Contract coaters and toolmakers need a batch vacuum coating machine that puts hard nitride films on cutting tools by high-power pulsed magnetron sputtering (HiPIMS). They want dense, smooth films, one operator, and a machine that arrives in one piece and runs once its services are joined.

It is moved in on pallet trucks with forks 85 mm high and 540 mm across. Loaded tool tables come and go on the user's trolley, whose fork reaches in from the front; its four pins enter 12 mm holes spaced 350 × 130 mm. The hall offers 400 V three-phase current, G1 water mains at 20 °C and 4 bar, 6 bar air, and argon, krypton, nitrogen and acetylene in 6.35 mm tube. It also has a KF40 exhaust line overhead and a 50 mm extract hose. EN 60204-1 and ISO 13857 apply.

This is a premium product: uptime and film quality come before price. The maker is a vacuum equipment firm with machining, fabrication, painting and electrical assembly. Its suppliers cover castings, forgings, mouldings, gears, ceramics, glass, circuit boards, plating and heat treatment.

| Target | Value |
|---|---|
| Built a year | 20 |
| Length × width × height, doors shut | at most 4.0 × 1.6 × 2.5 m |
| Mass, empty | at most 3,500 kg |
| Load on the table | 200 kg |
| Mixed batch | 900 drills of Ø6, and 24 tools with 10 mm shanks that must be coated evenly all round |
| Tool length | to 90 mm |
| Film and batch time | 3 µm in 6 h, door to door |
| Tool temperature | 400 °C |
| Base pressure | 1 × 10⁻⁴ mbar or lower |
| Door opening, every door | 80° or more |
| Electrical supply | 250 A |
| Cooling water | at most 80 l/min |

## Design

**What the batch fixes**

I start from the tools, because they set the table, the table sets the chamber, and the chamber sets the rest. Sputtered metal travels in straight lines, so the tools have to turn. I put six satellites of 130 mm on a 270 mm circle, which leaves 5 mm between neighbours and makes a table of 400 mm. Eight satellites in the same 400 mm could be only 107 mm across and would lose a tenth of the plate area. Four larger ones would hide more tools behind the outer ring.

Each satellite has three tiers at 135 mm. A drill magazine takes 90 drills in three rings. Four satellites with magazines hold 4 × 3 × 90 = 1,080 drills. The other two carry five sleeves a tier, 30 in all, for the larger tools. Between tiers there is room for 128 mm of drill, or 108 mm of tool in a sleeve.

The satellites roll round a fixed sun gear of 103 teeth on pinions of 32. The numbers share no factor, so a satellite meets a target in the same position only every 32 table turns. The sleeves need a third rotation. Gears would mean 30 more dry pinions, so I use spring fingers on the table's mast. Each reaches 2 mm into the path of the knurled sleeves and turns each one a step as it passes. I estimate 20 N mm from a finger against 4 to 8 needed, which a hot trial must confirm.

Teeth and bearings run dry and hot. The gears are hardened 420 stainless and the spindle bushes are graphite. I design for 250 kg: 409 N on each spindle's shoulder, over 201 mm², is 2 MPa.

**Four targets, and a table that must get past them**

With 3 µm to lay in a six-hour cycle, I estimate 2 µm/h from four cathodes and about five hours in all. Two cathodes would add some 1.5 hours and miss the limit. The targets are titanium, 88 × 500 × 8 mm, facing the axis at 275 mm, which leaves 75 mm to the load.

A cylinder is the natural vacuum vessel, but I want three wide openings. In an 800 mm cylinder, three openings of 660 mm take 334° of the circle and leave no place for the pump. So the chamber is a box, 800 mm square and 1,000 mm high, with a door on three sides and the pump on the fourth. The side doors carry two cathodes each, so opening one brings its targets out to the operator. Fixed cathodes would mean changing targets at arm's length through the front.

The price is access for the table. The front shields stand only 336 mm apart, and the table is 400 mm. Moving the targets out to about 320 mm would clear it, but would widen the 75 mm gap to 120 mm and cost deposition rate. I accept that the side doors are set ajar while the trolley works.

**Holding the atmosphere**

Each door carries 0.1 N/mm² × 700 × 920 mm = 64 kN. As a supported plate over its 660 × 880 mm opening, 25 mm of 304 sees about 30 MPa. Between the three 70 mm bores of a side door the mean stress is at most about 30 × 125/55 = 68 MPa, before the peaks at their edges. A 15 mm plate is out, because the blind M8 holes, 16.5 mm deep with their run-out, would come through. The chamber's plates are 30 mm, which leaves 7.5 mm under the M12 holes in floor and roof.

The 8 mm FKM cord lies in a 6.2 mm groove, a squeeze of 22.5%. A rigid hinge would pinch one side first, so slotted bronze bushes let the door float 1.5 mm and lie flat. A pneumatic clamp presses it on the cord and the vacuum draws it onto metal.

Frames and doors are plasma-cut plate. The chamber's seal faces are milled after welding, because welding moves them. At 20 machines a year no casting pattern is worth making.

The backing pump, at 65 m³/h, empties the 515 litres to 0.1 mbar in about 4.4 minutes by the ideal formula. A 1,900 l/s turbopump takes over. A water-cooled copper baffle hides it from heat and flakes. The gas passes through a 49 mm gap, π × 261 × 49 = 402 cm², three quarters of the port's area.

**Pulses, heat and bias**

Each cathode has a 50 µF bank at up to 1,000 V, or 25 J. In an arc, a 10 µH choke limits the rise to 1,000 V / 10 µH = 100 A/µs, and the peak to 1,000 × √(50/10) = 2.2 kA. The driver should open the switch near 1.2 kA. With the banks in the rack, some 5 m of leads might hold 3 µH. With the 3 µF snubber, the switch would then see about 1,000 + 1,200 × √(3/3) = 2,200 V, against its 1,700 V. So bank, switch and choke sit on the side doors, under earthed covers.

The target is soldered with indium to a copper backing plate, and the two are changed together. Water runs in eight paths of 3 × 2.5 mm; 10 l/min gives 2.8 m/s and takes 8 kW with a rise of 11.5 K.

Two 9 kW heaters, on the front door and the rear wall, face the load. Warming 200 kg of steel by 380 K takes 38 MJ, or 35 minutes before losses. Their reflectors hang in keyholes, free to grow.

The table is biased, so shaft and housing are live. PEEK isolates the housing from the floor, and an insulating belt isolates the motor. At 5 rpm the two lip seals rub at only 0.01 m/s, and a water jacket cools them.

**One machine on one plinth**

Cabinets beside the chamber would make the machine over 2.4 m wide, so they stand behind it in a row: pumps, rack, then switchgear back to back with water and gas. Power supplies are bought in 19-inch form; with the pulse timer, patch panel and blanks they fill 38 units. The gas controllers sit in a box on the house extract, with an acetylene detector and shut-off.

The plinth is welded S235 box tube. Two pockets, 250 mm wide and 95 mm high, run right through and take the pallet trucks. Covers and sheet doors are laser-cut or punched, folded and powder-coated, which suits 20 sets a year without press tools.

We weld the plinth, stand and cabinet frame first, then bolt on the leak-tested chamber. Table drive and table follow, then the three doors, the side ones with their cathodes. Pumps, rack, switchgear and media come next, then hoses and cables. Covers and the tall cabinet doors close it.

**Against the brief**

- **Size:** met. 3.49 m from the screen's lower edge to the extract spigot, 1.44 m wide, 2.20 m high, against 4.0 × 1.6 × 2.5 m.
- **Mass:** met on the estimate of 3,000 kg against 3,500; to be weighed.
- **Table load:** not shown yet. The spindle shoulders bear 250 kg at 2 MPa; the plate, its weld and a lopsided load on seat and hexagon must be worked out for the 200 kg.
- **Batch and tool length:** met, 1,080 drills and 30 tools against 900 and 24, and 108 mm against 90 at the tighter holder. Only 76 mm is clear above the mouths of the lower sleeves, so longer tools go in as the tiers are stacked; loading 90 mm tools in place needs a 150 mm pitch, still open. Even coating round the 30 is to be tested.
- **Film, batch time, 400 °C and base pressure:** to be tested.
- **Door opening:** met. The least is 93.4° against 80°, on the lower side doors; the chamber doors reach 95° and 100°.
- **Supply:** met. All loads together draw 5 × 16 + 32 + 70 = 182 A of the 250.
- **Water:** I expect 60 l/min, which carries 60 kW at a 14 K rise; to be tested.
- **Standards:** to be assessed. The hose slot into the stand is 20 mm clear, to keep hands out.
- **Trolley:** met, with four 12 mm holes at 350 × 130 mm, and about 435 mm between the front shields with the side doors at 15°.
- **Trucks and services:** met. The pockets clear forks 85 mm high and 540 mm across; water is G1, exhaust KF40, gas 6.35 mm and extract 50 mm.
- **Volume:** the processes suit 20 a year. Price is not costed.

I know these weak spots:

- Open side doors reach about 1.27 m from the centre line, so the hall needs aisles.
- Drills in the magazines turn only with their satellite, and the inner rings are shaded. The outer two hold only 792, so a thin film on the innermost means a new magazine.
- The table stands on a ring 1 mm wide. A lopsided load leans on the hexagon, whose 0.2 mm play allows about 1 mm at the rim.
- The backing-plate bolts are worked from behind, with about 130 mm of room for the key at the worst row.
- The indium bond depends on water flow, so lost flow must cut the power. The flow switches reach the PLC; its program isn't in the model yet.

design.py (build123d, millimetres) builds the pieces and their assembly, and ends with product, the parts list, where each made piece names the folder of its shop programs. Its other words: bodies: what moves as one, the first standing still; joins: how the copies of a body hold; joints: a tree, each at 0 in the pose drawn; stops: copies that meet at the end of a range; loops: pins that close a linkage; couples: gears, screws, belts and cables; plucks: bent aside at the tip; order: each copy with the way it comes from, and how far; show: about six seconds of the product at work; carries: the load of its use; yearly: how many are made in a year; spec: the ratings, loads, sizes and flows of such a product; drives: what moves each axis; tools: tool points with their payload; harnesses: wires and cables with their ends, holds and runs, cut to length. Part 1 of 9:

FILE: design.py
"""Batch magnetron sputter coater with four pulsed cathodes, a planetary table and its own supply cabinets."""
from collections import defaultdict, namedtuple
from contextlib import contextmanager
from functools import cache
from math import acos, cos, degrees, pi, radians, sin, sqrt, tan

from build123d import *


CUT = Mode.SUBTRACT
SIDES = (-1, 1)


def grid(xs, ys):
    return [(x, y) for x in xs for y in ys]


def corners(x, y):
    return grid((-x, x), (-y, y))


def circle(d, count, start=0):
    return [(d / 2 * cos(radians(start + 360 * k / count)), d / 2 * sin(radians(start + 360 * k / count))) for k in range(count)]


def row(count, pitch, middle=0):
    return [middle + pitch * (k - (count - 1) / 2) for k in range(count)]


# Screws: pitch and clearance hole by thread
PITCH = {3: 0.5, 4: 0.7, 5: 0.8, 6: 1, 8: 1.25, 10: 1.5, 12: 1.75, 20: 2.5}
RUN_OUT = 2  # pitches of core hole under a blind thread
CENTRE_DEPTH = 3.5
CLEAR = {3: 3.4, 4: 4.5, 5: 5.5, 6: 6.6, 8: 9, 10: 11, 12: 13.5}
G_QUARTER, G_HALF, G_ONE = 13.16, 20.96, 33.25  # ISO 228
PITCH.update({G_QUARTER: 1.337, G_HALF: 1.814, G_ONE: 2.309})
PILOT = {4.2: 3.3, 4.8: 3.8}  # for tapping screws in 2 mm steel
COLLAR_H = {5: 1.5, 6: 2.4}  # of the drawn collars that lengthen threads in sheet
BUTTON_HOLE = 22.5  # IEC 60947-5-1

# Plinth. The origin lies on the floor under the table's axis.
PLINTH_H, PLINTH_RAIL_W, PLINTH_WALL, PLINTH_END_T, DECK_T = 120, 100, 5, 6, 10
FRONT_Y, STEP_Y, BACK_Y = -440, 445, 2747
PLINTH_FRONT_X, PLINTH_REAR_X = 425, 520
FORK_X, FORK_H = (75, 325), 95
PLINTH_TIES_Y, TIE_T = (900, 1505, 2125), PLINTH_H - DECK_T - FORK_H

# Levelling feet, wound up into the plinth beside the forks' way
FRONT_FOOT_Y, REAR_FEET = -220, grid((-375, 375), (620, 2563))
SOLE_D, SOLE_T, SOLE_HOLE, JACK_D, JACK_H, JACK_KEY = 70, 12, 76, 20, 112, 10
NUT_D, NUT_H, NUT_SPIGOT, NUT_HOLE = 60, 30, 30, 30.5

# Stand under the chamber
LEG, LEG_WALL, MOTOR_RAIL_WALL, LEG_X, LEG_Y = 80, 5, 8, 362, (-377, 400)
PAD, PAD_T, PAD_BOLT = 150, 10, 75
LOW_SENSOR, RAIL_BRACKETS = (200, 15), (-150, 90)
STAND_BOLTS = grid((PAD_BOLT - LEG_X, LEG_X - PAD_BOLT), (LEG_Y[0] + PAD_BOLT, LEG_Y[1] - PAD_BOLT))

# Chamber. On each wall u runs toward the hinge, v along the hinge and w outward from the chamber's middle.
CHAMBER_Z, CHAMBER_H, OUTER, WALL = 920, 1000, 400, 30
INNER, MIDDLE_Z, ROOF_Z = OUTER - WALL, CHAMBER_Z + CHAMBER_H / 2, CHAMBER_Z + CHAMBER_H
POST_CHAMFER = 12
OPENING, OPENING_R = (660, 880), 40
DOOR, DOOR_T = (750, 990), 25
DOOR_W = OUTER + DOOR_T
SEAL, SEAL_R, SEAL_CORD, SEAL_DEPTH, SEAL_MOUTH = (700, 920), 60, 8, 6.2, 7.4
SEAL_ROOT, DOOR_EYES, ROOF_EYES, EYE_DEPTH, TAP_DEPTH = 13, (-250, 250), corners(335, 335), 19, 14
TUBE_D, TUBE_BORE, TUBE_R, TUBE_TAIL = 12, 9, 30, 20  # all water tubes and hoses
COIL_V, COIL_U, COIL_END_U = (410, 300, 190, 90, 440), (-320, 240, 335), 115
REAR_COIL_U, REAR_COIL_V, COIL_NOTCH = (320, 230, 185), (100, 60), (28, 14)
PUMP_BAFFLE_D, PUMP_BAFFLE_T, PUMP_BAFFLE_W, BAFFLE_LEGS, BAFFLE_LOOP_V = 400, 3, 321, grid((90, -90), [-245]), 110
ROOF_COIL_X, ROOF_COIL_Y, FLOOR_COIL, FLOOR_COIL_END = (70, 245, 50), (225, -235, 35), 190, 110
PORT_BORE, NECK_D, NECK_W, PORT_W = 261, 267, (380, 510), 520  # ISO 1609 DN250
PORT_D, PORT_T, PORT_BOLTS, RING_WEB = 335, 16, circle(310, 12, 15), 3.9
KF = {16: (30, 17.2, 20, 16), 25: (40, 26.2, 28, 24), 40: (55, 41.2, 44, 40)}  # ISO 2861: rim, recess, tube, bore
STUB_L, STUB_SEAT = 45, 5
ROOF_PORTS = {"Vent valve": (25, 0, 305), "Cold cathode gauge": (40, -45, 170), "Pirani gauge": (16, 0, 80),
              "Process gauge": (16, 50, 170), "Thermocouple": (16, 0, 235)}
GAS_D, GAS_BORE, GAS_R, GAS_SEAT, GAS_LEG = 6.35, 4.55, 15, 15, 27  # 1/4 inch tube and its compression fittings
LANCE_L, LANCE_PROUD, LANCES, LANCE_PINCH = 790, 20, [(-235, 355), (235, 355)], 12
LANCE_JET, LANCE_JETS = 1, row(7, 80, MIDDLE_Z - ROOF_Z - LANCE_PROUD)
LINER, LINER_GAP, LINER_BRIM, LINER_SCREWS, DOOR_LINER = 640, 14, 28, corners(307, 200), (396, 425)
LINER_PINS, LINER_PIN, LINER_HOLE, COLLAR_D = [(260, 0)], (8, 20), 110, 100
ISLAND_AT, ISLAND, ISLAND_SCREWS, ISLAND_VALVES = (0, -70), (50, 110, 40), [(0, -62), (0, 62)], row(4, 22)
BEACON_AT, BEACON_TOP, BEACON_SCREWS = (100, 335), 2200, [(-24, 0), (24, 0)]

# Chamber hinges and locks
PIN_U, PIN_W, PIN_D, HINGE_V = 378, 470, 16, (-250, 250)
DOOR_SWING = {"front": 95, "right": 95, "left": 100}  # the two doors on one corner stop before screen and housing meet
BOSS_R, ARM_T, ARM_L, ARM_BOLTS = 18, 18, 116, (-104, -80, -56)
BRACKET_H, FORK_GAP, BUSH_D, STOP_D, STOP_REACH = 40, 22, 22, 8, 14
HINGE_FLOAT, BUSH_PLAY, SHIM_T = 1.5, 0.12, 1  # pressing the bush in takes 0.05 of its play
PIN_PRESS, FORK_R, FORK_SLOT, POST_RELIEF, ARM_FILLET, ARM_SINK = 0.025, 8.5, (28, 40), 7, 5.5, (14, 9)
HINGE_PIN = Vector(PIN_U - OUTER, PIN_W - OUTER)
STOP_AT = {wall: Vector(BOSS_R + STOP_D / 2, STOP_REACH).rotate(Axis.Z, -swing) for wall, swing in DOOR_SWING.items()}
LOCK_U, LOCK_W, LOCK_AXIS, LOCK_SCREWS = -260, 335, 25, corners(32, 20)[::3]
SENSOR_U, SENSOR_W, SENSOR_SCREWS = -160, 350, [(-10, 0), (10, 0)]
LOCK_RAMP, FLAG, FLAG_V = (22, 3), (40, 48, 3), 498

# Door covers
SKIN, COVER_R = 1.5, 6
HOOD_U, HOOD_V, HOOD_W = (-420, 255), (-495, 630), 460
FACE_U, FACE_V, FACE_W = (-355, 190), (-450, 570), 525
STRIP_U, STRIP_W, STRIP_BACK, STRIP_NOTCH = 390, 452, 428, 352
COVER_RAILS, COVER_RAIL, COVER_RAIL_BOLTS, COVER_SCREW_W = (-345, 215), (20, 30), (-460, 460), 446
BOX_U, BOX_V, BOX_W, BOX_CHAMFER, BOX_SLOPE, TONGUE_V = 160, (-370, 500), 720, 72, 54, 170
SLOT, SLOT_W, SLOT_BUTTON_V = (33, 135), 497, -117
CONSOLE_U, CONSOLE_V, CONSOLE_W, CONSOLE_TILT, CONSOLE_FOOT = -15, -226, 619, 36, -400
SCREEN, SCREEN_T, SCREEN_HOLE, SCREEN_SCREWS = (390, 250), 12, (336, 196), corners(178, 108)
BEZEL, WINDOW, WINDOW_V = (205, 110), (120, 68), -4
SOCKETS, SOCKETS_V, SOCKETS_SCREWS = (140, 34), -426, [(-62, 0), (62, 0)]
CRADLE_AT, CRADLE, CRADLE_SCREWS = (348, 552), (60, 120, 30), [(0, -40), (0, 40)]

# Viewport
VIEW_D, PANE_D, PANE_T, VIEW_RING_D, VIEW_BOLTS = 70, 100, 10, 136, circle(120, 4, 45)
PANE_SEAL, PANE_SEAT_T, CUSHION_T, PANE_RECESS, VIEW_RING_T = (80, 3.5), 0.5, 3, 12.9, 19
SHUTTER_REACH, SHUTTER_D, SHUTTER_W, SHUTTER_SCREWS = 105, 90, 388, [(0, -24), (0, 24)]
SHUTTER_AT = (-SHUTTER_REACH, 0)

# Cathodes. z runs from the target's face to the back.
CATHODE_ANGLE, TARGET_R = 40, 275
TARGET, TARGET_T, SHIELD_LAP, TARGET_CORNER = (88, 500), 8, 4, 4.5
TARGET_FACE, TARGET_RIM_T, CLAMP_WINDOW, CLAMP_RECESS = (82, 494), 4, (83, 496), (89, 502)
YOKE, YOKE_R, BACKING_T, YOKE_T, YOKE_TAP = (110, 520), 4, 10, 36, 12
YOKE_Z = TARGET_T + BACKING_T
POCKET, POCKET_R, MAGNET_H, MAGNET_W, CENTRE_MAGNET = (76, 486), 30, 16, 8, (10, 420)
MAGNET_SEAT, MAGNET_R, YOKE_BOLT_X, HEAD_POCKET, HEAD_POCKET_R = (10.2, 420.4, 1.2), 4.5, 49.5, (26, 13, 8), 6
YOKE_BOLTS = grid((-YOKE_BOLT_X, YOKE_BOLT_X), row(7, 80))
CHANNEL, CHANNELS_X, CHANNEL_L, HEADER_W = (3, 2.5), row(4, 7, 20), 416, 10
FILLER, FILLER_SKIN, FILLER_CORE, FILLER_SLOT = (75.4, 484.4), 2, (59.4, 468.4), (10.4, 421.4)
POCKET_H = FILLER_SKIN + MAGNET_H
WATER_Z, WATER_X, WATER_D, WATER_RUN, TUBE_V, TUBE_SEAT, TUBE_END_W = 26, 17, 8, 5, 20, 10, 495
INSULATORS, INSULATOR_D, INSULATOR_T, INSULATOR_NECK, CUP = grid([0], (-170, 170)), 40, 6, 16, (26, 14, 32)
KEY_HOLE, SHIELD_PLAY, BEAD = 7, 0.05, (TUBE_D + 7, TUBE_D + 0.6)
DARK_SPACE, CASE_T, CASE_L, SHIELD_SCREWS, SHIELD_SCREW_Z = 3, 3, 528, (-200, 200), 14
CASE_X, CASE_Z = YOKE[0] / 2 + DARK_SPACE + CASE_T, YOKE_Z + YOKE_T + INSULATOR_T + CASE_T
FOOT_U, FOOT, FOOT_T, FOOT_BOLTS, CATHODE_ARM_T = 230, (60, 620), 10, corners(15, 295), 8
FEED_U, FEED_HOLE, FEED_D, FEED_T, FEED_CAP_T, FEED_BOLTS = 125, 70, 112, 15, 8, circle(98, 4, 45)
CONTACT_W, CONTACT, CONTACT_JAW, CONTACT_SLIT, CONTACT_LUG = 460, (42, 60, 16), 12, 3, (-20, TUBE_V)
GLAND, TUBE_HOLE = (16, 3.2), 12.3
ANODE, ANODE_W, ANODE_LID, ANODE_SEAT, ANODE_CHANNEL = (50, 450, 17), 300, 8, 6, (8, 11)
ANODE_WAY = [(x, s * y) for s in SIDES for x, y in [(0, TUBE_V), (-12, TUBE_V + 12), (-12, 210), (12, 210)][::-s]]
FLANGE_SEAL = (80, 3)

# Pulse modules
PULSE_PLATE, PULSE_T, PULSE_W, PULSE_POSTS = (300, 670), 20, 530, corners(100, 245)
PULSE_NOTCH, PULSE_R, COLD_U, COLD_V = (110, 80), 12, 40, (-290, 230)
CAPACITOR_AT, CAPACITOR_D, CAPACITOR_H, CAPACITOR_POLE = (0, 275), 116, 100, 22
BLEEDER_AT, BLEEDER, BLEEDER_SCREWS = (-115, 310), (50, 16, 16), [(-20, -11.5), (20, 11.5)]
BAFFLE_V, BAFFLE_NOTCH, COVER_SENSOR_AT = 485, (-100, 0, 505), (165, 409)
SWITCH_AT, SWITCH_SCREWS, SWITCH_POLES, SWITCH_H = (-40, 125), corners(62, 57), corners(28, 22), 38
CHOKE_AT, CHOKE_D, CHOKE_H, SNUBBER, SNUBBER_TAB_T, LUG_T = (55, 0), 70, 60, (36, 57, 50), 1, 2
SNUBBER_SCREWS = SWITCH_POLES[1::2]
DRIVER_AT, DRIVER, DRIVER_SCREWS, DRIVER_POCKET = (100, 125), (80, 120), corners(35, 55), (90, 100, 8)
DRIVER_T, DRIVER_R, DRIVER_HOLE, DRIVER_SOCKETS = 1.6, 2, 3.2, {"J1": (31, -39), "J2": (29, 39), "J3": (-30, -40), "J4": (-30, 41)}

# Heaters
HEATER_D, HEATER_LEGS, HEATER_V, HEATER_END_V, HEATER_GAP = 16, row(6, 64), 345, 355, 60
HEATER_ENDS = [(HEATER_LEGS[0], HEATER_END_V), (HEATER_LEGS[-1], HEATER_END_V)]
REFLECTOR, HEATER_POSTS, STRAP_T, STRAP_W, STRAP_NOTCH = (390, 780), corners(180, 230), 4, 25, 20
POST_NECK, POST_HEAD_T, HANG_SLOT, HANG_DROP, HANG_ENTRY, GROWTH = (9, 22), 3, 13, 24, 24, (3, 7)
HEATER_HOLE, POST_HEX, POST_STUD, POST_RELIEF_L, POST_TAP = 23, 17, 11, 2.5, 17
HEATER_THREAD, TERMINAL_BOX, TERMINAL_WALL, TERMINAL_EAR, TERMINAL_SCREWS, LEAD_NOTCH = 22, (50, 76, 40), 4, (86, 18, 8), [(-34, 0), (34, 0)], (9, 29)
TERMINAL_THREADS = [(u + x, v + y) for u, v in HEATER_ENDS for x, y in TERMINAL_SCREWS]

# Table
SATELLITES, SATELLITE_D, TABLE_D, TABLE_Z, TABLE_T = 6, 130, 400, 1030, 20
MODULE, SUN_TEETH, PINION_TEETH, BACKLASH, GEAR_Z, GEAR_T = 2, 103, 32, 0.2, 985, 15
ORBIT = circle(MODULE * (SUN_TEETH + PINION_TEETH), SATELLITES)
HUB_Z, HUB_TOP, HUB_D, HEX, MAST_SCREWS = 1010, 1075, 60, 27, circle(46, 3)
JOURNAL_D, STEM_FLATS, COLUMN_D, SPINDLE_BUSH_D, SPINDLE_BUSH_Z, PINION_SCREW_Z = 15, 14, 22, 24, (1017, 1065), 23
TIER_Z, TIERS, TIER_PITCH, TIER_T = 1230, 3, 135, 6
SLEEVE_START = 25.5
SLEEVES, SLEEVE_D, SLEEVE_PIN, SLEEVE_H, SLEEVE_BORE, SLEEVE_FLOOR = circle(108, 5, SLEEVE_START), 18, 6, 40, 10.2, 8
GUIDE, GUIDE_T, GUIDE_SPIGOT, GUIDE_BORE, SLEEVE_COLLAR = (128, 88), 12, 12, 6.2, 12
MAGAZINE_H, MAGAZINE_WELL, SHANK_SEAT, SHANKS = 24, 60, (6.2, 17), circle(116, 36) + circle(98, 30) + circle(80, 24)
SPACER_D, SPACER_WALL, MAST_FOOT_T, PINION_HUB, SUN_SEAT = 25, 1.2, 6, 34, 3
STAR_Z, STAR_T, STAR_R, STAR_HUB, STAR_BEND, FINGER_H = 1250, 0.6, 74, 28, 2, 12
FINGERS, CHANGER_PINS, CHANGER_PIN_D, HUB_LEAD, TOOTH_LEAD = 2, corners(175, 65), 12, 5, 4

# Table drive
SHAFT_D, SHAFT_END_D, NOSE_D, FLOOR_HOLE, ISOLATOR_T = 40, 30, 70, 80, 15
HOUSING_D, HOUSING_Z, HOUSING_FLANGE, HOUSING_BOLTS = 110, 790, (190, 15), circle(160, 6)
BEARING_D, BEARING_T, BEARINGS_Z = 80, 18, (790, 858)  # 6208
LIP_D, LIP_T, LIPS_Z = 62, 8, (878, 886)
JACKET_D, JACKET_BORE, JACKET_Z, JACKET_H, JACKET_GROOVE = 134, HOUSING_D + 0.1, 840, 40, (100, 22)
JACKET_FLATS = 131
HEX_L, SLEEVE_HOLE, ISOLATOR_BORE = 50, 12, NOSE_D + 0.3
CAP_T, CAP_SCREWS, SUN_SCREWS, BRUSH_SCREWS, DRIVE_SEAL = 12, circle(95, 4, 45), circle(56, 3, 90), [(-12, -46), (12, -46)], (100, 4)
PULLEY_Z, PULLEY_T, BELT_W, BELT_T, PULLEY_TEETH, BELT_PITCH = 694, 36, 30, 4, (24, 72), 8
MOTOR_Y, MOTOR_Z, MOTOR_BOLTS, MOTOR_PLATE_BOLTS = 240, 670, circle(115, 4, 45), corners(75, 18)
GUARD_X, GUARD_Y, GUARD_Z, GUARD_T, GUARD_LIP = 112, (-112, LEG_Y[1] - LEG / 2), 738, 3, 26
GUARD_BOLTS, GUARD_SCREW = grid((-70, 70), [CHAMBER_Z - PAD_T - LEG / 2]), (40, GUARD_Z + 17)

# Cabinets
CABINET_X, CABINET_H, PANEL_T = 502, 1800, 2
BAYS = (STEP_Y + PANEL_T, 1505, 2125, BACK_Y - PANEL_T)
POST, POST_WALL, MULLION_Y = (30, 50), 2, 1000
POSTS_Y = [y for a, b in zip(BAYS, BAYS[1:]) for y in (a + POST[1] / 2, b - POST[1] / 2)]
TOP_Z = PLINTH_H + CABINET_H
RAILS_Z = (PLINTH_H + POST[0] / 2, TOP_Z - POST[0] / 2)
DECK_BOLT_X, ROOF_SCREW_X, WALL_SCREWS_X = 280, 346, (-230, 0, 230)
DECK_BOLTS = grid((-DECK_BOLT_X, DECK_BOLT_X), [POSTS_Y[k] for k in (0, 1, 5)])
DUCT_X, DUCT_Y, DUCT_H, DUCT_FOOT = 330, (450, 2675), 155, 28
DUCT_SCREWS = [(ROOF_SCREW_X, POSTS_Y[0]), *grid([-ROOF_SCREW_X], (POSTS_Y[0], POSTS_Y[1], POSTS_Y[4]))]  # into the frame
RACK_ROOF_SCREWS = grid([ROOF_SCREW_X], (1680, 1820, 2040))  # into the roof, over the rack
ROOF_SCREWS = grid((-ROOF_SCREW_X, ROOF_SCREW_X), POSTS_Y[5:])
SOUNDER_AT = (450, 1365)
SYSTEM_PITCH, SYSTEM_HOLE, SILL_W, PARTITION_IN = 25, 10, 50, 5
PARTITION_Z = PLINTH_H + CABINET_H / 2
FAN_HOLE, FAN_DEEP, FANS_X, AIR_WAYS_Z = 224, 80, (300, -160), row(2, 1300)
FANS = list(zip(FANS_X, AIR_WAYS_Z))

# Ways of hoses and cables. Ties pass round the bars of the ladders, and round bridges cut in the sheets.
LANES, LANE_TIES_Y, TIE_SLOT = row(5, 45, -150) + row(5, 45, 150), (720, 1300, 2000), (14, 12)
LADDER_L, LADDER_T, LADDER_BARS, BRACKET_BAR, LADDER_BAR = 80, 4, (30, 72, 112), 58, 8
LADDER_U, LADDER_W, DOOR_LADDER_W, REAR_LADDER_Y, HOOD_LADDER = 100, 175, 416, 300, (-70, 355)
RISERS = [[(s * (350 + x), 1650), (s * (350 + x), 1100), (s * (130 + x), 680)] for s in SIDES for x in (0, 50)]
LEG_BRACKET, DECK_BRACKET = (-345, 300), (-150, 100)
TRAY_X, TRAY_Z, TRAY_W, TRAY_RIM, TRAY_LANES, TRAY_TIES_Y = -235, 391, 128, 25, row(3, 38), (500, 850, 1200, 1550, 2050)
TRAY_WINDOW, TALL_WINDOW, WINDOW_R = (150, 80), (150, 1130), 10
RACK_RISERS, RACK_TIES_Z, MEDIA_TIES = row(3, 48, -392) + row(3, 48, -80), (520, 780, 1090, 1400, 1710), grid([190], (925, 885))
LOW_DOOR_BRACKETS, CONSOLE_BRACKET = grid((-150, 190), [720]), (130, 40)
GLAND_AT, GLAND_D, MAINS_D, STRAP_Z, RETURN_STUD, REAR_STUD, DOOR_STUD, STUD_FOOT = (-60, 965), 63, 50, 1800, (163, 115), (250, 100), (-30, 240), 3
ELBOW_D, ELBOW_SEAT, ELBOW_RISE, ELBOW_LEG, NIPPLE_BORE, AIR_PORTS = 20, 15, 10, 26, 7, (-8, 8)
BIAS_STUD, ANODE_STUD, COVER_STUD, FRONT_STUDS = (-135, 20), (-30, 120), (180, 490), ((130, 465), (130, 540))

# Sheet doors. x runs from the hinged edge, z outward from the face.
LEAF_DEPTH, LEAF_STAND, LEAF_PIN, LEAF_SWING, LEAF_GAP = 20, 23, 7, 120, 3
TALL_H, PLAIN_W, LOUVRED_W = CABINET_H - 2 * LEAF_GAP, 614, 525
LOW_H, LOW_Z, LOW_FRONT_W, LOW_SIDE_W, LOW_SIDE_SWING = 794, 521, 840, 852, 93.4
PLAIN_HINGES, LOUVRED_HINGES, LOW_HINGES, KNUCKLE = row(4, 550), row(3, 730), row(2, 560), 12
HANDLE_IN, HANDLE_HOLE, HANDLE_SCREW, HANDLE_AXIS, HANDLE_SLIDE = 35, (25, 150), 98, 44, 11
STIFFENERS_X, STIFFENER_H = (40, PLAIN_W - 85), 16
STAY_AT, STAY_L, STAY_TURN, STAY_SLOT, STAY_PIN = (470, 1987), 270, -86, 265, 8
LOUVRES, LOUVRE_W, LOUVRE_H, LOUVRE_MARGIN = row(60, 29), 14, 7, 19
STOP_BUTTON_AT, RESET_BUTTON_AT, COUPLING_AT, REGULATOR_AT, REGULATOR_SCREWS = (315, 803), (10, 803), (-195, 192), (-226, 322), [(-79, 0), (79, 0)]
REGULATOR_OUTLETS = (10, 30)

# Rack, IEC 60297
UNIT, RACK_W, RACK_HOLES_X, RACK_X, RACK_BACK_X, RACK_Z, RACK_UNITS, EAR_T, UPRIGHT_T = 44.45, 482.6, 232.5, 385, -150, 180, 38, 3, 2.5
RACK_Y, SWITCH_Y = (BAYS[1] + BAYS[2]) / 2, (BAYS[2] + BAYS[3]) / 2
BAY_HALF = (BAYS[2] - BAYS[1]) / 2 - POST[1]
RACK = [("Blank panel", 1), *[("Twin charger", 3)] * 2, *[("Blank panel", 1), ("DC supply", 3), ("DC supply", 3)] * 3,
        ("Blank panel", 1), ("Bias supply", 3), ("Battery unit", 2), ("Patch panel", 1), ("Pulse timer", 3)]
RACK_LEVELS = [(name, units, RACK_Z + UNIT * sum(n for _, n in RACK[:k])) for k, (name, units) in enumerate(RACK)]
EAR_HOLE, PATCH_SOCKETS, TIMER_SOCKETS = 6.35, row(16, 24), grid((-70, 45, 65), (-20, 15, 50))
TIMER_EYES, TIMER_EYE_H, PATCHED, TRIGGERS = grid((-95, 15), [58]), 40, (5, 4, 6, 9, 10, 3, 11, 12, 13), (4, 5, 11, 13)
SUPPLY_DISPLAY, SUPPLY_DISPLAY_AT, CHARGER_DISPLAY, CHARGER_DISPLAYS = (212, 20), (82, 25), (52, 18), grid((-110, 105), [40])

# Switchgear and media plates. x runs to the right of one who faces the plate, y is the height over the floor.
PLATE_X, PLATE_W, PLATE_Y, PLATE_T = 197, 500, (170, 1860), 3
PLATE_SCREWS = grid((-RACK_HOLES_X, RACK_HOLES_X), [RACK_Z + UNIT * k + EAR_HOLE for k in (4, 37)])
WIDE_DUCTS, NARROW_DUCTS, TRUNK_H, TRUNK_L, TRUNK_PITCH = (1471, 1178, 628, 429), (962, 817), 80, 496, 12.5
RISER_X, RISER_W, RISER_Y, RISER_L, RISER_SCREWS = 275, 50, 1030, 1520, row(2, 900)
GAPS = row(12, 3 * TRUNK_PITCH)  # fingers broken out for bundles and cables
DIN_RAILS, DIN_OVERHANG, RAIL_SCREWS_X, SHORT_RAIL_SCREWS_X = (1067, 890, 730, 535), 40, (-200, 200), (-200, 20)  # EN 60715, 35 x 7.5
BUS_ROWS, BUS_BARS, BUS, BUS_Z, BUS_X, BUS_SCREWS = (1670, 1315), row(3, 60), (20, 5), 25, 238, grid([220], (-88, 88))
BUS_COVER, END_COVERS, PLC_BASE, PLC_DEEP = (66, 116), ((-209.5, 36), (217, 20)), 26, 76
MAINS_WINDOW, FEED_TIES, DOOR_TIES = ((110, 140), (130, 1066)), grid([-152], (1340, 1700)), grid([-195], (1340, 1700))
FLOOR_PLATE_X, FLOOR_RAIL, FLOOR_TRUNK, FLOOR_SCREWS_X = -315, 45, -123, (-430, -220)  # the duct's collars drop into the sill's holes
ISOLATOR_Y, ISOLATOR_Z, ISOLATOR_X, ISOLATOR_PLATE, ISOLATOR_SCREWS, ISOLATOR_HOLE = 2305, 1082, -496, (195, 115), corners(34, 34), 125
MANIFOLD, MANIFOLDS_Y, BRANCHES, MANIFOLD_SCREWS = (460, 60, 60), (510, 770), row(8, 50), [(-200, -21), (195, 21)]
MANIFOLD_BORE, MANIFOLD_AXIS, INLET_HEX, INLET_THREAD, INLET_SOCKET, INLET_L, BRANCH_H = 25, 32, 41, 18, 22, 84, (65, 105)
CATHODE_BRANCHES, DRAIN_VALVE_H, MAIN_COIL = (1, 2, 6, 7), 50, (38, 65)
DRIP_TRAY, DRIP_TRAY_X, LEAK_SENSOR_AT, LEAK_TIES = (330, 440, 25), 235, (150, 2560), grid([215], (260, 430, 595))
SPLASH_X, SPLASH_WINDOW, SPLASH_NOTCH = 80, ((110, 110), (2660, 822)), ((150, 100), (2605, TOP_Z - POST[0]))
HOSE_WINDOW, HOSE_WINDOW_Y, HOSE_RISERS, HOSE_TIES_Y = (400, 100), (165, 255), (-125, -25, 25, 125), (1560, 1780)
GAS_LINES, MFC_Y, MFC_L, GAS_VALVE_Y, GAS_AXIS, MFC_SCREWS = row(4, 90), 1300, 124, 1402, 12.7, [(-9, -34.5), (9, 34.5)]
BULKHEAD, BULKHEAD_Z, BULKHEAD_SCREWS = (30, 130, 8), 1145, [(0, -55), (0, 55)]
GASES, GAS_INLETS_Z, GAS_INLET_PROUD = ("Argon", "Krypton", "Nitrogen", "Acetylene"), row(4, 24, BULKHEAD_Z), 22
MIXER, MIXER_Y, MIXER_BORE, MIXER_SEAT, MIXER_OUTLET, MIXER_SCREWS = (360, 30, 25.4), 1475, 6, 5, 160, [(-90, 9), (90, 9)]
MIXER_JET, MIXER_TAP = 4.5, 8
GAS_BOX_X, GAS_BOX_Y, GAS_BOX_H, GAS_BOX_BRIM, GAS_BOX_RIM = (-195, 240), (1088, 1450), 135, 24, 24
GAS_BOX_SCREWS, GAS_BOX_INLETS, GAS_BOX_INLET = grid([GAS_BOX_X[0] - 15], row(2, 300, sum(GAS_BOX_Y) / 2)), row(4, 90, 25), (40, 44)
GAS_LID_SCREWS = grid(*[(low + GAS_BOX_RIM - 10, high - GAS_BOX_RIM + 10) for low, high in (GAS_BOX_X, GAS_BOX_Y)])
EXTRACT_D, EXTRACT_AT, EXTRACT_L = 50, (1400, 75), 115
SHUT_OFF_X, SHUT_OFF_L, DETECTOR_AT, DRAUGHT_AT, DRAUGHT_SCREWS = 195, 56, (205, 1335), (205, 1262), [(0, -15), (0, 15)]
GAS_GUARD_SCREWS = [DETECTOR_AT, *[(DRAUGHT_AT[0] + x, DRAUGHT_AT[1] + y) for x, y in DRAUGHT_SCREWS]]
GAS_MAIN_X, GAS_MAIN_Z, GAS_CLIPS_Y = 300, ROOF_Z + LANCE_PROUD + GAS_LEG - GAS_SEAT, (900, 1650)

# Pumps
FORELINE_Y, EXHAUST_Y, TURBO_OUTLET_Z, VALVE_L, BELLOWS_L, CUFF_L = 850, 1000, 1220, 130, 200, 20
PUMP_Y, MOUNT_H, PUMP_PORT_Z, PUMP_FEET, EXHAUST_TOP = 1050, 30, 520, corners(125, 220), 2125
TURBO_WATER, PIPE_WALL, PILOT_X, PILOT_Y = (100, 160, 300), 2, 100, 55
FORELINE_L = TURBO_OUTLET_Z - PUMP_PORT_Z - VALVE_L - 3 * RING_WEB
EXHAUST_Z = PUMP_PORT_Z + RING_WEB + BELLOWS_L
EXHAUST_L = EXHAUST_TOP - EXHAUST_Z - STUB_L
EXHAUST_HOLE, BEAM_Z, BEAM, BEAM_SCREWS, PIPE_LUG_SCREWS = KF[40][0] + 5, 1250, (100, 36), [(0, -22)], [(-45, 0), (45, 0)]

# Windows that hoses and cables pass: size and middle
PORT_WINDOW, STAND_WINDOW = ((2 * INNER - 100, CHAMBER_H - 130), (0, MIDDLE_Z)), ((630, 24), (0, TRAY_Z + 9))  # the slot, 20 clear, passes no hand: ISO 13857
ROOF_WINDOWS, MEDIA_WINDOW = ((560, 300), (0, EXHAUST_Y), (0, RACK_Y)), ((290, 440), (180, SWITCH_Y))

STEEL, SHEET, ZINCED, STAINLESS, ALUMINIUM = "mild steel S235", "steel DC01", "galvanised steel DX51D", "stainless steel 304", "aluminium 6061-T6"
GAS_STEEL = "stainless steel 316L"
WHITE, GREY, DARK = "#e2e0da paint", "#cfd0cd paint", "#2f3033 paint"
BLACK, PALE, SLATE = "black plastic", "#d9dad8 plastic", "#77797a plastic"

PIECES, MAKERS = {}, {}


def listed(entry):
    def enter(maker):
        folder = maker.__name__.removeprefix("make_")
        words = [w.upper() if w in ("dc", "din", "io") or w.startswith("kf") else w for w in folder.split("_")]
        name = words[0][0].upper() + " ".join(words)[1:]
        PIECES[name], MAKERS[name] = entry if "bought" in entry else {"folder": folder, **entry}, cache(maker)
        return MAKERS[name]
    return enter


def made(material, finish=None, **more):
    return listed({"material": material, "finish": finish or material, **more})


def bought(name, finish, grams=None, **more):
    return listed({"bought": name, "finish": finish, **({"grams": grams} if grams else {}), **more})


def threads(d, z0, z1, at=((0, 0),), pitch=None, male=False, on=Plane.XY):
    return [{"male": male, "d": d, "pitch": pitch or PITCH[d], "from": tuple(on.from_local_coords((x, y, z0))), "to": tuple(on.from_local_coords((x, y, z1)))} for x, y in at]


# ---------------------------------------------------------------- Features: each is a sketch and its extrusion or revolution
ALONG_X = Plane.YZ  # sketch in y and z
ALONG_Y = Plane.ZX  # sketch in z and x


def pad(size, z0, z1, at=((0, 0),), r=0, on=Plane.XY, mode=Mode.ADD):
    with BuildSketch(on.offset(z0)) as sketch:
        with Locations(*at):
            RectangleRounded(*size[:2], r) if r else Rectangle(*size[:2])
    extrude(sketch.sketch, z1 - z0, dir=on.z_dir, mode=mode)


def pocket(size, z0, z1, at=((0, 0),), r=0, on=Plane.XY):
    pad(size, z0, z1, at, r, on, CUT)


def block(x0, x1, y0, y1, z0, z1, r=0, mode=Mode.ADD):
    pad((abs(x1 - x0), abs(y1 - y0)), z0, z1, [((x0 + x1) / 2, (y0 + y1) / 2)], r, mode=mode)


def boss(d, z0, z1, at=((0, 0),), on=Plane.XY, mode=Mode.ADD):
    with BuildSketch(on.offset(z0)) as sketch:
        with Locations(*at):
            Circle(d / 2)
    extrude(sketch.sketch, z1 - z0, dir=on.z_dir, mode=mode)


def holes(d, z0, z1, at=((0, 0),), on=Plane.XY):
    boss(d, z0, z1, at, on, CUT)


def core(d, pitch=None):
    return round(d - (pitch or PITCH[d]) + 0.001, 1)


def tapped(d, z0, z1, at=((0, 0),), on=Plane.XY):
    """Blind threads from z0 to z1, with the core hole under them."""
    holes(d, z0, z1, at, on)
    holes(core(d), z1, z1 + RUN_OUT * PITCH[d] * (1 if z1 > z0 else -1), at, on)


def collars(d, t, at):
    """Threads through a sheet that lies under z = 0, and through the collars drawn from its back."""
    boss(d + t, -t - COLLAR_H[d], -t, at)
    holes(d, -t - COLLAR_H[d], 0, at)


def hexagon(flats, z0, z1, mode=Mode.ADD):
    with BuildSketch(Plane.XY.offset(z0)) as sketch:
        RegularPolygon(flats / 2, 6, major_radius=False)
    extrude(sketch.sketch, z1 - z0, mode=mode)


def prism(outline, z0, z1, on=Plane.XY, mode=Mode.ADD):
    with BuildSketch(on.offset(z0)) as sketch:
        Polygon(*outline, align=None)
    extrude(sketch.sketch, z1 - z0, dir=on.z_dir, mode=mode)


def turned(profile, on=Plane.XY, mode=Mode.ADD):
    """Revolves a profile of (diameter, z) about the plane's normal."""
    with BuildSketch(Plane(on.origin, on.x_dir, -on.y_dir)) as sketch:
        Polygon(*[(d / 2, z) for d, z in profile], align=None)
    revolve(sketch.sketch, Axis(on.origin, on.z_dir), mode=mode)


def ring(outside, bore, z0, z1, on=Plane.XY, mode=Mode.ADD):
    turned([(bore, z0), (outside, z0), (outside, z1), (bore, z1)], on, mode)


def groove_of(seal):
    """Bore, outside and depth of a face groove that squeezes its O-ring by a quarter; the vacuum draws the ring to the inner wall."""
    bore, cord = seal
    return bore, bore + 2.7 * cord, 0.75 * cord


def seal_groove(seal, z, way, at=((0, 0),)):
    bore, outside, depth = groove_of(seal)
    for x, y in at:
        ring(outside, bore, z, z + way * depth, Plane((x, y, 0), (1, 0, 0)), CUT)


def solid_of(outside, inside=None):
    """A turned piece from its outer and inner profile, each from the lower end to the upper."""
    turned(outside + (inside or [(0, outside[0][1]), (0, outside[-1][1])])[::-1])


def centre_hole(z, way):
    turned([(0, z), (2 * CENTRE_DEPTH * tan(radians(30)), z), (0, z + way * CENTRE_DEPTH)], mode=CUT)


def tie_bridges(z0, z1, at):
    """A pair of slots, with a bridge along y between them."""
    pocket(TIE_SLOT, z0, z1, [(x + s * (TIE_SLOT[0] + LADDER_BAR) / 2, y) for x, y in at for s in SIDES], r=3)


def window(z0, z1, size, *at):
    pocket(size, z0, z1, at, WINDOW_R)


def round_roots(sketch, r, keep=()):
    """Fillets the inside corners of a sketch, as the cutter leaves them."""
    face = sketch.sketch.face()
    inside = lambda v: sum(face.is_inside(Vector(v) + Vector(0.5, 0).rotate(Axis.Z, a)) for a in range(2, 360, 10)) > 19
    fillet([v for v in sketch.vertices() if inside(v) and all((Vector(v) - Vector(k)).length > 0.1 for k in keep)], r)


def box_tube(size, wall, length):
    pad(size, 0, length, r=1.5 * wall)
    pocket((size[0] - 2 * wall, size[1] - 2 * wall), 0, length, r=0.5 * wall)


def bent(points, radius, d, bore=0):
    """A rod or tube through the corner points, with one bend radius."""
    points, edges = [Vector(p) for p in points], []
    last = points[0]
    for before, corner, after in zip(points, points[1:], points[2:]):
        a, b = (corner - before).normalized(), (after - corner).normalized()
        half = radians(a.get_angle(b)) / 2
        start, end = corner - a * radius * tan(half), corner + b * radius * tan(half)
        if (start - last).length > 0.001:
            edges.append(Edge.make_line(last, start))
        edges.append(Edge.make_tangent_arc(start, a, end))
        last = end
    with BuildSketch(Plane(points[0], z_dir=points[1] - points[0])) as section:
        Circle(d / 2)
        if bore:
            Circle(bore / 2, mode=CUT)
    sweep(section.sketch, Wire([*edges, Edge.make_line(last, points[-1])]))


def racetrack(size, r, section, mode=Mode.ADD):
    """Leads a section, drawn across and up from the centre line, round a rounded rectangle."""
    with BuildSketch() as track:
        RectangleRounded(*size, r)
    sweep(Plane.XZ.shift_origin((size[0] / 2, 0, 0)) * section, track.sketch.wire(), mode=mode)


def folded(t, *faces, r=None):
    """Sheet metal from the corners of its outer faces. The first runs anticlockwise as seen from outside; each other one is a flange
    whose first two corners are its bend, with an inside radius of r or t. Where two flanges meet they stand corner to corner, for welding."""
    faces, bends, r = [[Vector(p) for p in face] for face in faces], {}, r or t
    edges = lambda face: list(zip(face, face[1:] + face[:1]))
    for k, face in enumerate(faces[1:], 1):
        j, e, a = next((j, e, a) for j in range(k) for e, (a, b) in enumerate(edges(faces[j])) if [a, b] in (face[:2], face[1::-1]))
        if a == face[0]:
            faces[k] = face[1::-1] + face[:1:-1]
        bends[j, e], bends[k, 0] = k, j
    normals = [sum((a.cross(b) for a, b in edges(face)), Vector()).normalized() for face in faces]
    half = lambda j, k: tan(radians(normals[j].get_angle(normals[k])) / 2)
    tangents = {}
    for j, face in enumerate(faces):
        ways, backs, outline = [(b - a).normalized() for a, b in edges(face)], [], []
        for e, ((a, b), way) in enumerate(zip(edges(face), ways)):
            seams = [k for k, other in enumerate(faces) for c, d in edges(other) if k != j and (c - a).cross(way).length + (d - a).cross(way).length < 0.001
                     and min((c - a).dot(way), (b - a).length) - max((d - a).dot(way), 0) > 1]
            relief = any((j, n) in bends and ways[n] == way for n in ((e - 1) % len(face), (e + 1) % len(face)))
            if (j, e) in bends:
                backs.append((r + t if normals[j].cross(normals[bends[j, e]]).dot(way) > 0 else r) * half(j, bends[j, e]))
            else:
                backs.append(t * half(j, seams[0]) + 0.15 if seams else 2.5 * t if relief else 0)
        for e, corner in enumerate(face):
            p, q = normals[j].cross(ways[e - 1]), normals[j].cross(ways[e])
            c = p.dot(q)
            outline.append([corner + p * backs[e - 1], corner + q * backs[e]] if c > 0.9999 else
                           [corner + (p * (backs[e - 1] - c * backs[e]) + q * (backs[e] - c * backs[e - 1])) / (1 - c * c)])
        tangents.update({(j, e): (a[-1], b[0]) for e, (a, b) in enumerate(edges(outline))})
        if j:
            i = bends[j, 0]
            (a, b), (d, c) = tangents[next(key for key, k in bends.items() if key[0] == i and k == j)], tangents[j, 0]
            way, down = (b - a).normalized(), normals[i] * -t
            a, b = a + way * max((c - a).dot(way), 0), b + way * min((d - b).dot(way), 0)
            axis = Axis(a - normals[i] * (r + t), way) if normals[i].cross(normals[j]).dot(way) > 0 else Axis(a + normals[i] * r, -way)
            revolve(Face(Wire.make_polygon([a, b, b + down, a + down])), axis, normals[i].get_angle(normals[j]))
        extrude(Face(Wire.make_polygon([p for points in outline for p in points])), t, dir=-normals[j])


def rectangle(us, vs, w):
    return [(us[0], vs[0], w), (us[1], vs[0], w), (us[1], vs[1], w), (us[0], vs[1], w)]


def flanges(upper, lower, which=range(4)):
    """The faces between two rectangles: 0 at the bottom, 1 right, 2 top, 3 left."""
    return [[upper[k], upper[(k + 1) % 4], lower[(k + 1) % 4], lower[k]] for k in which]


def tray(t, us, vs, w, depth, which=range(4)):
    folded(t, rectangle(us, vs, w), *flanges(rectangle(us, vs, w), rectangle(us, vs, w - depth), which))


def gear(teeth, z0, z1):
    """Involute spur teeth of 20 degrees with round roots, the first on +x."""
    pitch = MODULE * teeth / 2
    base, tip, foot, root = pitch * cos(radians(20)), pitch + MODULE, pitch - MODULE, pitch - 1.25 * MODULE
    involute = lambda r: sqrt(max(r / base, 1) ** 2 - 1) - acos(min(base / r, 1))
    half = lambda r: (pi * MODULE - BACKLASH) / (4 * pitch) + involute(pitch) - involute(r)
    point = lambda r, k, side: (r * cos(2 * pi * k / teeth + side * half(r)), r * sin(2 * pi * k / teeth + side * half(r)), z0)
    outline = []
    for k in range(teeth):
        outline += [Edge.make_three_point_arc(*[point(r, k, -1) for r in (foot, pitch, tip)]), Edge.make_line(point(tip, k, -1), point(tip, k, 1)),
                    Edge.make_three_point_arc(*[point(r, k, 1) for r in (tip, pitch, foot)]),
                    Edge.make_three_point_arc(point(foot, k, 1), point(root, k + 0.5, 0), point(foot, k + 1, -1))]
    extrude(Face(Wire(outline)), z1 - z0, dir=(0, 0, 1))


def kf_profiles(size, length):
    rim, recess, tube, bore = KF[size]
    return [(rim, 0), (rim, 3), (tube, 3 + (rim - tube) / 2 * tan(radians(15))), (tube, length)], [(recess, 0), (recess, 2.5), (bore, 2.5), (bore, length)]


def kf_flange(size, length, on=Plane.XY):
    """ISO 2861 flange: its face lies on the plane and its tube runs along the normal."""
    outside, inside = kf_profiles(size, length)
    turned(outside + inside[::-1], on)


def facing_up(z, x=0, y=0):
    return Plane((x, y, z), (1, 0, 0), (0, 0, -1))


def shifted(points, x, y):
    return [(x + a, y + b) for a, b in points]


def other_hand(part, about=Plane.XZ):
    with BuildPart() as p:
        add(part)
        mirror(about=about, mode=Mode.REPLACE)
    return p.part


def frame_at(origin, x, z):
    return Location(Plane(origin, x, z))


WALLS = {"front": frame_at((0, 0, MIDDLE_Z), (1, 0, 0), (0, -1, 0)), "right": frame_at((0, 0, MIDDLE_Z), (0, -1, 0), (1, 0, 0)),
         "left": frame_at((0, 0, MIDDLE_Z), (0, -1, 0), (-1, 0, 0))}
REAR = frame_at((0, 0, MIDDLE_Z), (-1, 0, 0), (0, 1, 0))


def on_roof(wall, u, w):
    """A place on the chamber's roof over a door, with -y toward that door."""
    spot = (WALLS[wall] * Pos(u, 0, w)).position
    return Pos(spot.X, spot.Y, ROOF_Z) * Rot(0, 0, {"front": 0, "right": 90, "left": -90}[wall])


def box_u(w):
    """Half the side housing's width at w."""
    return BOX_U + (BOX_W - w) / tan(radians(BOX_SLOPE))


CONSOLE = Pos(CONSOLE_U, CONSOLE_V, CONSOLE_W) * Rot(-CONSOLE_TILT, 0, 0)
FACET = Pos(box_u(SLOT_W), 0, SLOT_W) * Rot(0, BOX_SLOPE, 0)
CATHODE = Rot(0, CATHODE_ANGLE, 0) * Pos(0, 0, TARGET_R)
STAY = Pos(*STAY_AT, PLINTH_H + POST[0]) * Rot(0, 0, STAY_TURN)
STAY_END = (STAY * Pos(STAY_L, 0, 8)).position


# ---------------------------------------------------------------- Plinth and stand
def sawn_tube(size, wall, length):
    with BuildPart() as p:
        box_tube(size, wall, length)
    return p.part


def plinth_end(half):
    with BuildPart() as p:
        block(-half, half, 0, PLINTH_H, 0, PLINTH_END_T)
        for s in SIDES:
            block(s * FORK_X[0], s * FORK_X[1], -10, FORK_H, 0, PLINTH_END_T, r=5, mode=CUT)
    return p.part


@made(STEEL, DARK)
def make_plinth_front_plate():
    return plinth_end(PLINTH_FRONT_X)


@made(STEEL, DARK)
def make_plinth_end_plate():
    return plinth_end(PLINTH_REAR_X)


@made(STEEL, DARK)
def make_plinth_front_rail():
    start = FRONT_Y + PLINTH_END_T
    with BuildPart() as p:
        box_tube((PLINTH_RAIL_W, PLINTH_H), PLINTH_WALL, STEP_Y - start)
        holes(NUT_HOLE, -PLINTH_H / 2, 0, [(FRONT_FOOT_Y - start, 0)], ALONG_Y)
        holes(SOLE_HOLE, 0, PLINTH_H / 2, [(FRONT_FOOT_Y - start, 0)], ALONG_Y)
    return p.part


@made(STEEL, DARK)
def make_plinth_middle_rail():
    return sawn_tube((2 * FORK_X[0], PLINTH_RAIL_W), PLINTH_WALL, STEP_Y - FRONT_Y - PLINTH_END_T)


@made(STEEL, DARK)
def make_plinth_long_rail():
    return sawn_tube((PLINTH_RAIL_W, PLINTH_H), PLINTH_WALL, BACK_Y - STEP_Y - 2 * PLINTH_END_T)


@made(STEEL, DARK)
def make_plinth_tie():
    """Lies level with the top of the fork pockets, which run through the whole plinth: long forks, or a pallet truck at each end, bear on it."""
    with BuildPart() as p:
        pad((PLINTH_RAIL_W, TIE_T), 0, 2 * (PLINTH_REAR_X - PLINTH_RAIL_W))
    return p.part


@made(STEEL, DARK)
def make_front_deck():
    half = PLINTH_FRONT_X - PLINTH_RAIL_W
    with BuildPart() as p:
        block(-half, half, FRONT_Y + PLINTH_END_T, STEP_Y, 0, DECK_T)
    return p.part


@made(STEEL, DARK)
def make_rear_deck():
    half = PLINTH_REAR_X - PLINTH_RAIL_W
    with BuildPart() as p:
        block(-half, half, STEP_Y + PLINTH_END_T, BACK_Y - PLINTH_END_T, 0, DECK_T)
        holes(8, 0, DECK_T, DECK_BOLTS + shifted(PUMP_FEET, 0, PUMP_Y))
        holes(NUT_HOLE, 0, DECK_T, REAR_FEET)
    return p.part


NUT_PROFILE = [(NUT_D, -NUT_H), (NUT_D, 0), (NUT_SPIGOT, 0), (NUT_SPIGOT, PLINTH_WALL - 1), (NUT_SPIGOT - 2, PLINTH_WALL)]


@made(STEEL, DARK)
def make_foot_boss():
    """The plinth lies on its shoulder; a key reaches the foot through its thread."""
    with BuildPart() as p:
        solid_of(NUT_PROFILE)
        holes(JACK_D, -NUT_H, PLINTH_WALL)
    return p.part


@bought("levelling foot M20 x 100 with hexagon socket, sole 70, 20 kN", "zinc steel", 520, material=STEEL, threads=threads(JACK_D, SOLE_T, JACK_H, male=True))
def make_levelling_foot():
    with BuildPart() as p:
        solid_of([(SOLE_D, 0), (SOLE_D, SOLE_T / 2), (2 * JACK_D, SOLE_T), (JACK_D, SOLE_T), (JACK_D, JACK_H - 1.5), (JACK_D - 3, JACK_H)])
        hexagon(JACK_KEY, JACK_H - JACK_KEY, JACK_H, CUT)
    return p.part


@made(STEEL, GREY)
def make_stand_leg():
    return sawn_tube((LEG, LEG), LEG_WALL, CHAMBER_Z - PLINTH_H - PAD_T)


def sensor_holes(along):
    """In a rail's underside, for a door sensor that looks either way."""
    return [(along + u, v) for u, _ in SENSOR_SCREWS for v in row(2, 2 * LOW_SENSOR[1])]

@made(STEEL, GREY)
def make_stand_cross_rail():
    with BuildPart() as p:
        box_tube((LEG, LEG), LEG_WALL, 2 * LEG_X - LEG)
        holes(5, -LEG / 2, LEG_WALL - LEG / 2, [(0, LEG_X - LEG / 2 + x) for x, z in GUARD_BOLTS], ALONG_X)
        holes(5, -LEG / 2, 0, sensor_holes(LEG_X - LEG / 2 + LOW_SENSOR[0]), ALONG_Y)
    return p.part


@made(STEEL, GREY)
def make_stand_side_rail():
    with BuildPart() as p:
        box_tube((LEG, LEG), LEG_WALL, LEG_Y[1] - LEG_Y[0] - LEG)
        holes(5, 0, LEG / 2, sensor_holes(-LOW_SENSOR[0] - LEG_Y[0] - LEG / 2), ALONG_Y)
    return p.part


@made(STEEL, GREY)
def make_motor_rail():
    with BuildPart() as p:
        box_tube((LEG, LEG), MOTOR_RAIL_WALL, 2 * LEG_X - LEG)
        holes(8, LEG / 2 - MOTOR_RAIL_WALL, LEG / 2, shifted(MOTOR_PLATE_BOLTS, LEG_X - LEG / 2, 0), ALONG_Y)
    return p.part


@made(STEEL, GREY)
def make_stand_pad():
    with BuildPart() as p:
        block(-LEG / 2, PAD - LEG / 2, -LEG / 2, PAD - LEG / 2, 0, PAD_T, r=8)
        holes(CLEAR[12], 0, PAD_T, [(PAD_BOLT, PAD_BOLT), (0, 0)])  # bolt, and the leg's vent
    return p.part


# ---------------------------------------------------------------- Cabinet frame and panels
@made(STEEL, GREY)
def make_cabinet_post():
    return sawn_tube(POST, POST_WALL, CABINET_H)


@made(STEEL, GREY)
def make_mullion():
    with BuildPart() as p:
        box_tube(POST, POST_WALL, CABINET_H - 2 * POST[0])
        holes(PILOT[4.8], -POST[0] / 2, 0, shifted(BEAM_SCREWS, 0, BEAM_Z - PLINTH_H - POST[0]), ALONG_X)
    return p.part


@made(STEEL, GREY)
def make_pump_bay_rail():
    return sawn_tube((POST[0], POST[0]), POST_WALL, BAYS[1] - BAYS[0] - 2 * POST[1])


@made(STEEL, GREY)
def make_cabinet_rail():
    return sawn_tube((POST[0], POST[0]), POST_WALL, 2 * BAY_HALF)


@made(STEEL, GREY)
def make_cabinet_cross_rail():
    half, top = CABINET_X - POST[0], POST[0] / 2
    with BuildPart() as p:
        box_tube(POST[::-1], POST_WALL, 2 * half)
        holes(CLEAR[8], -top, 0, grid(row(2, 2 * DECK_BOLT_X, half), [0]), ALONG_Y)
        holes(16, 0, top, grid(row(2, 2 * DECK_BOLT_X, half), [0]), ALONG_Y)
        holes(PILOT[4.8], 0, top, [(half + x, 0) for x in (-ROOF_SCREW_X, ROOF_SCREW_X, *FLOOR_SCREWS_X)], ALONG_Y)
        holes(PILOT[4.8], -POST[1], POST[1], [(0, half + x) for x in WALL_SCREWS_X], ALONG_X)
        holes(SYSTEM_HOLE, -POST[1], POST[1], [(0, half + s * x) for s, x in grid(SIDES, row(8, SYSTEM_PITCH, 360))], ALONG_X)  # round in a closed tube
    return p.part


def end_wall():
    block(-CABINET_X, CABINET_X, PLINTH_H, TOP_Z, 0, PANEL_T)
    holes(CLEAR[5], 0, PANEL_T, grid(WALL_SCREWS_X, RAILS_Z))


@made(SHEET, GREY)
def make_cabinet_front_wall():
    with BuildPart() as p:
        end_wall()
        window(0, PANEL_T, *PORT_WINDOW)
        window(0, PANEL_T, *STAND_WINDOW)
        tie_bridges(0, PANEL_T, sum(RISERS, []))
    return p.part


GAS_ON_WALL = (-PLATE_X - PLATE_T - GAS_AXIS, BULKHEAD_Z)


@made(SHEET, GREY)
def make_cabinet_rear_wall():
    with BuildPart() as p:
        end_wall()
        holes(INLET_HEX + 9, 0, PANEL_T, grid([-PLATE_X - PLATE_T - MANIFOLD_AXIS], MANIFOLDS_Y))
        pocket((16, 90), 0, PANEL_T, [GAS_ON_WALL], r=5)
        holes(EXTRACT_D + 2, 0, PANEL_T, [(-PLATE_X - PLATE_T - EXTRACT_AT[1], EXTRACT_AT[0])])
        holes(GLAND_D + 0.5, 0, PANEL_T, [(-GLAND_AT[0], GLAND_AT[1])])
        holes(CLEAR[5], 0, PANEL_T, shifted(BULKHEAD_SCREWS, *GAS_ON_WALL))
    return p.part


def over_tray(size):
    """The middle of a partition's window on whose edge the cable tray lies."""
    return TRAY_X, TRAY_Z - PANEL_T + size[1] / 2 - PARTITION_Z


def partition(size, ties):
    pad((2 * (CABINET_X - POST[0]), CABINET_H - 2 * POST[0]), 0, PANEL_T, r=5)
    window(0, PANEL_T, size, over_tray(size))
    tie_bridges(0, PANEL_T, shifted(ties, 0, -PARTITION_Z))


@made(SHEET, "#6f7378 paint")
def make_fan_partition():
    with BuildPart() as p:
        partition(TRAY_WINDOW, grid(RACK_RISERS[:2], RACK_TIES_Z) + grid(FANS_X, RACK_TIES_Z[1:-1]))
        pocket((FAN_HOLE, FAN_HOLE), 0, PANEL_T, FANS, r=3)
    return p.part


@made(SHEET, "#6f7378 paint")
def make_partition():
    with BuildPart() as p:
        partition(TALL_WINDOW, grid(RACK_RISERS, RACK_TIES_Z))
        pocket((90, 360), 0, PANEL_T, grid([45], AIR_WAYS_Z), r=30)  # cooling air
    return p.part


@bought("cabinet fan 230 V 64 W, 900 m3/h, snap-in, with finger guards", BLACK, 2100)
def make_cabinet_fan():
    """The lower one blows from the louvred bay to the front of the rack, and the upper one draws from its back."""
    throat, hub, guard = FAN_HOLE - 18, 90, 3
    with BuildPart() as p:
        pad((FAN_HOLE + 24,) * 2, 0, 5, r=8)
        pad((FAN_HOLE,) * 2, -PANEL_T, FAN_DEEP, r=6)
        pad((FAN_HOLE + 1, 30), -PANEL_T - guard, -PANEL_T, grid([0], row(2, 170)))
        holes(throat, -PANEL_T - guard, FAN_DEEP)
        boss(hub, 0, FAN_DEEP)
        for z in (0, FAN_DEEP - guard):
            pad((throat + 4, 4), z, z + guard)
            pad((4, throat + 4), z, z + guard)
            for d in row(5, 20, (throat + hub) / 2):
                ring(d + 2, d - 2, z, z + guard)
        for x, y in circle(2, 7):
            prism([(18, -20), (20, -20), (62, 20), (60, 20)], hub / 2 - 8, throat / 2 - 5, Plane((0, 0, 0), (0, 0, 1), (x, y, 0)))
    return p.part
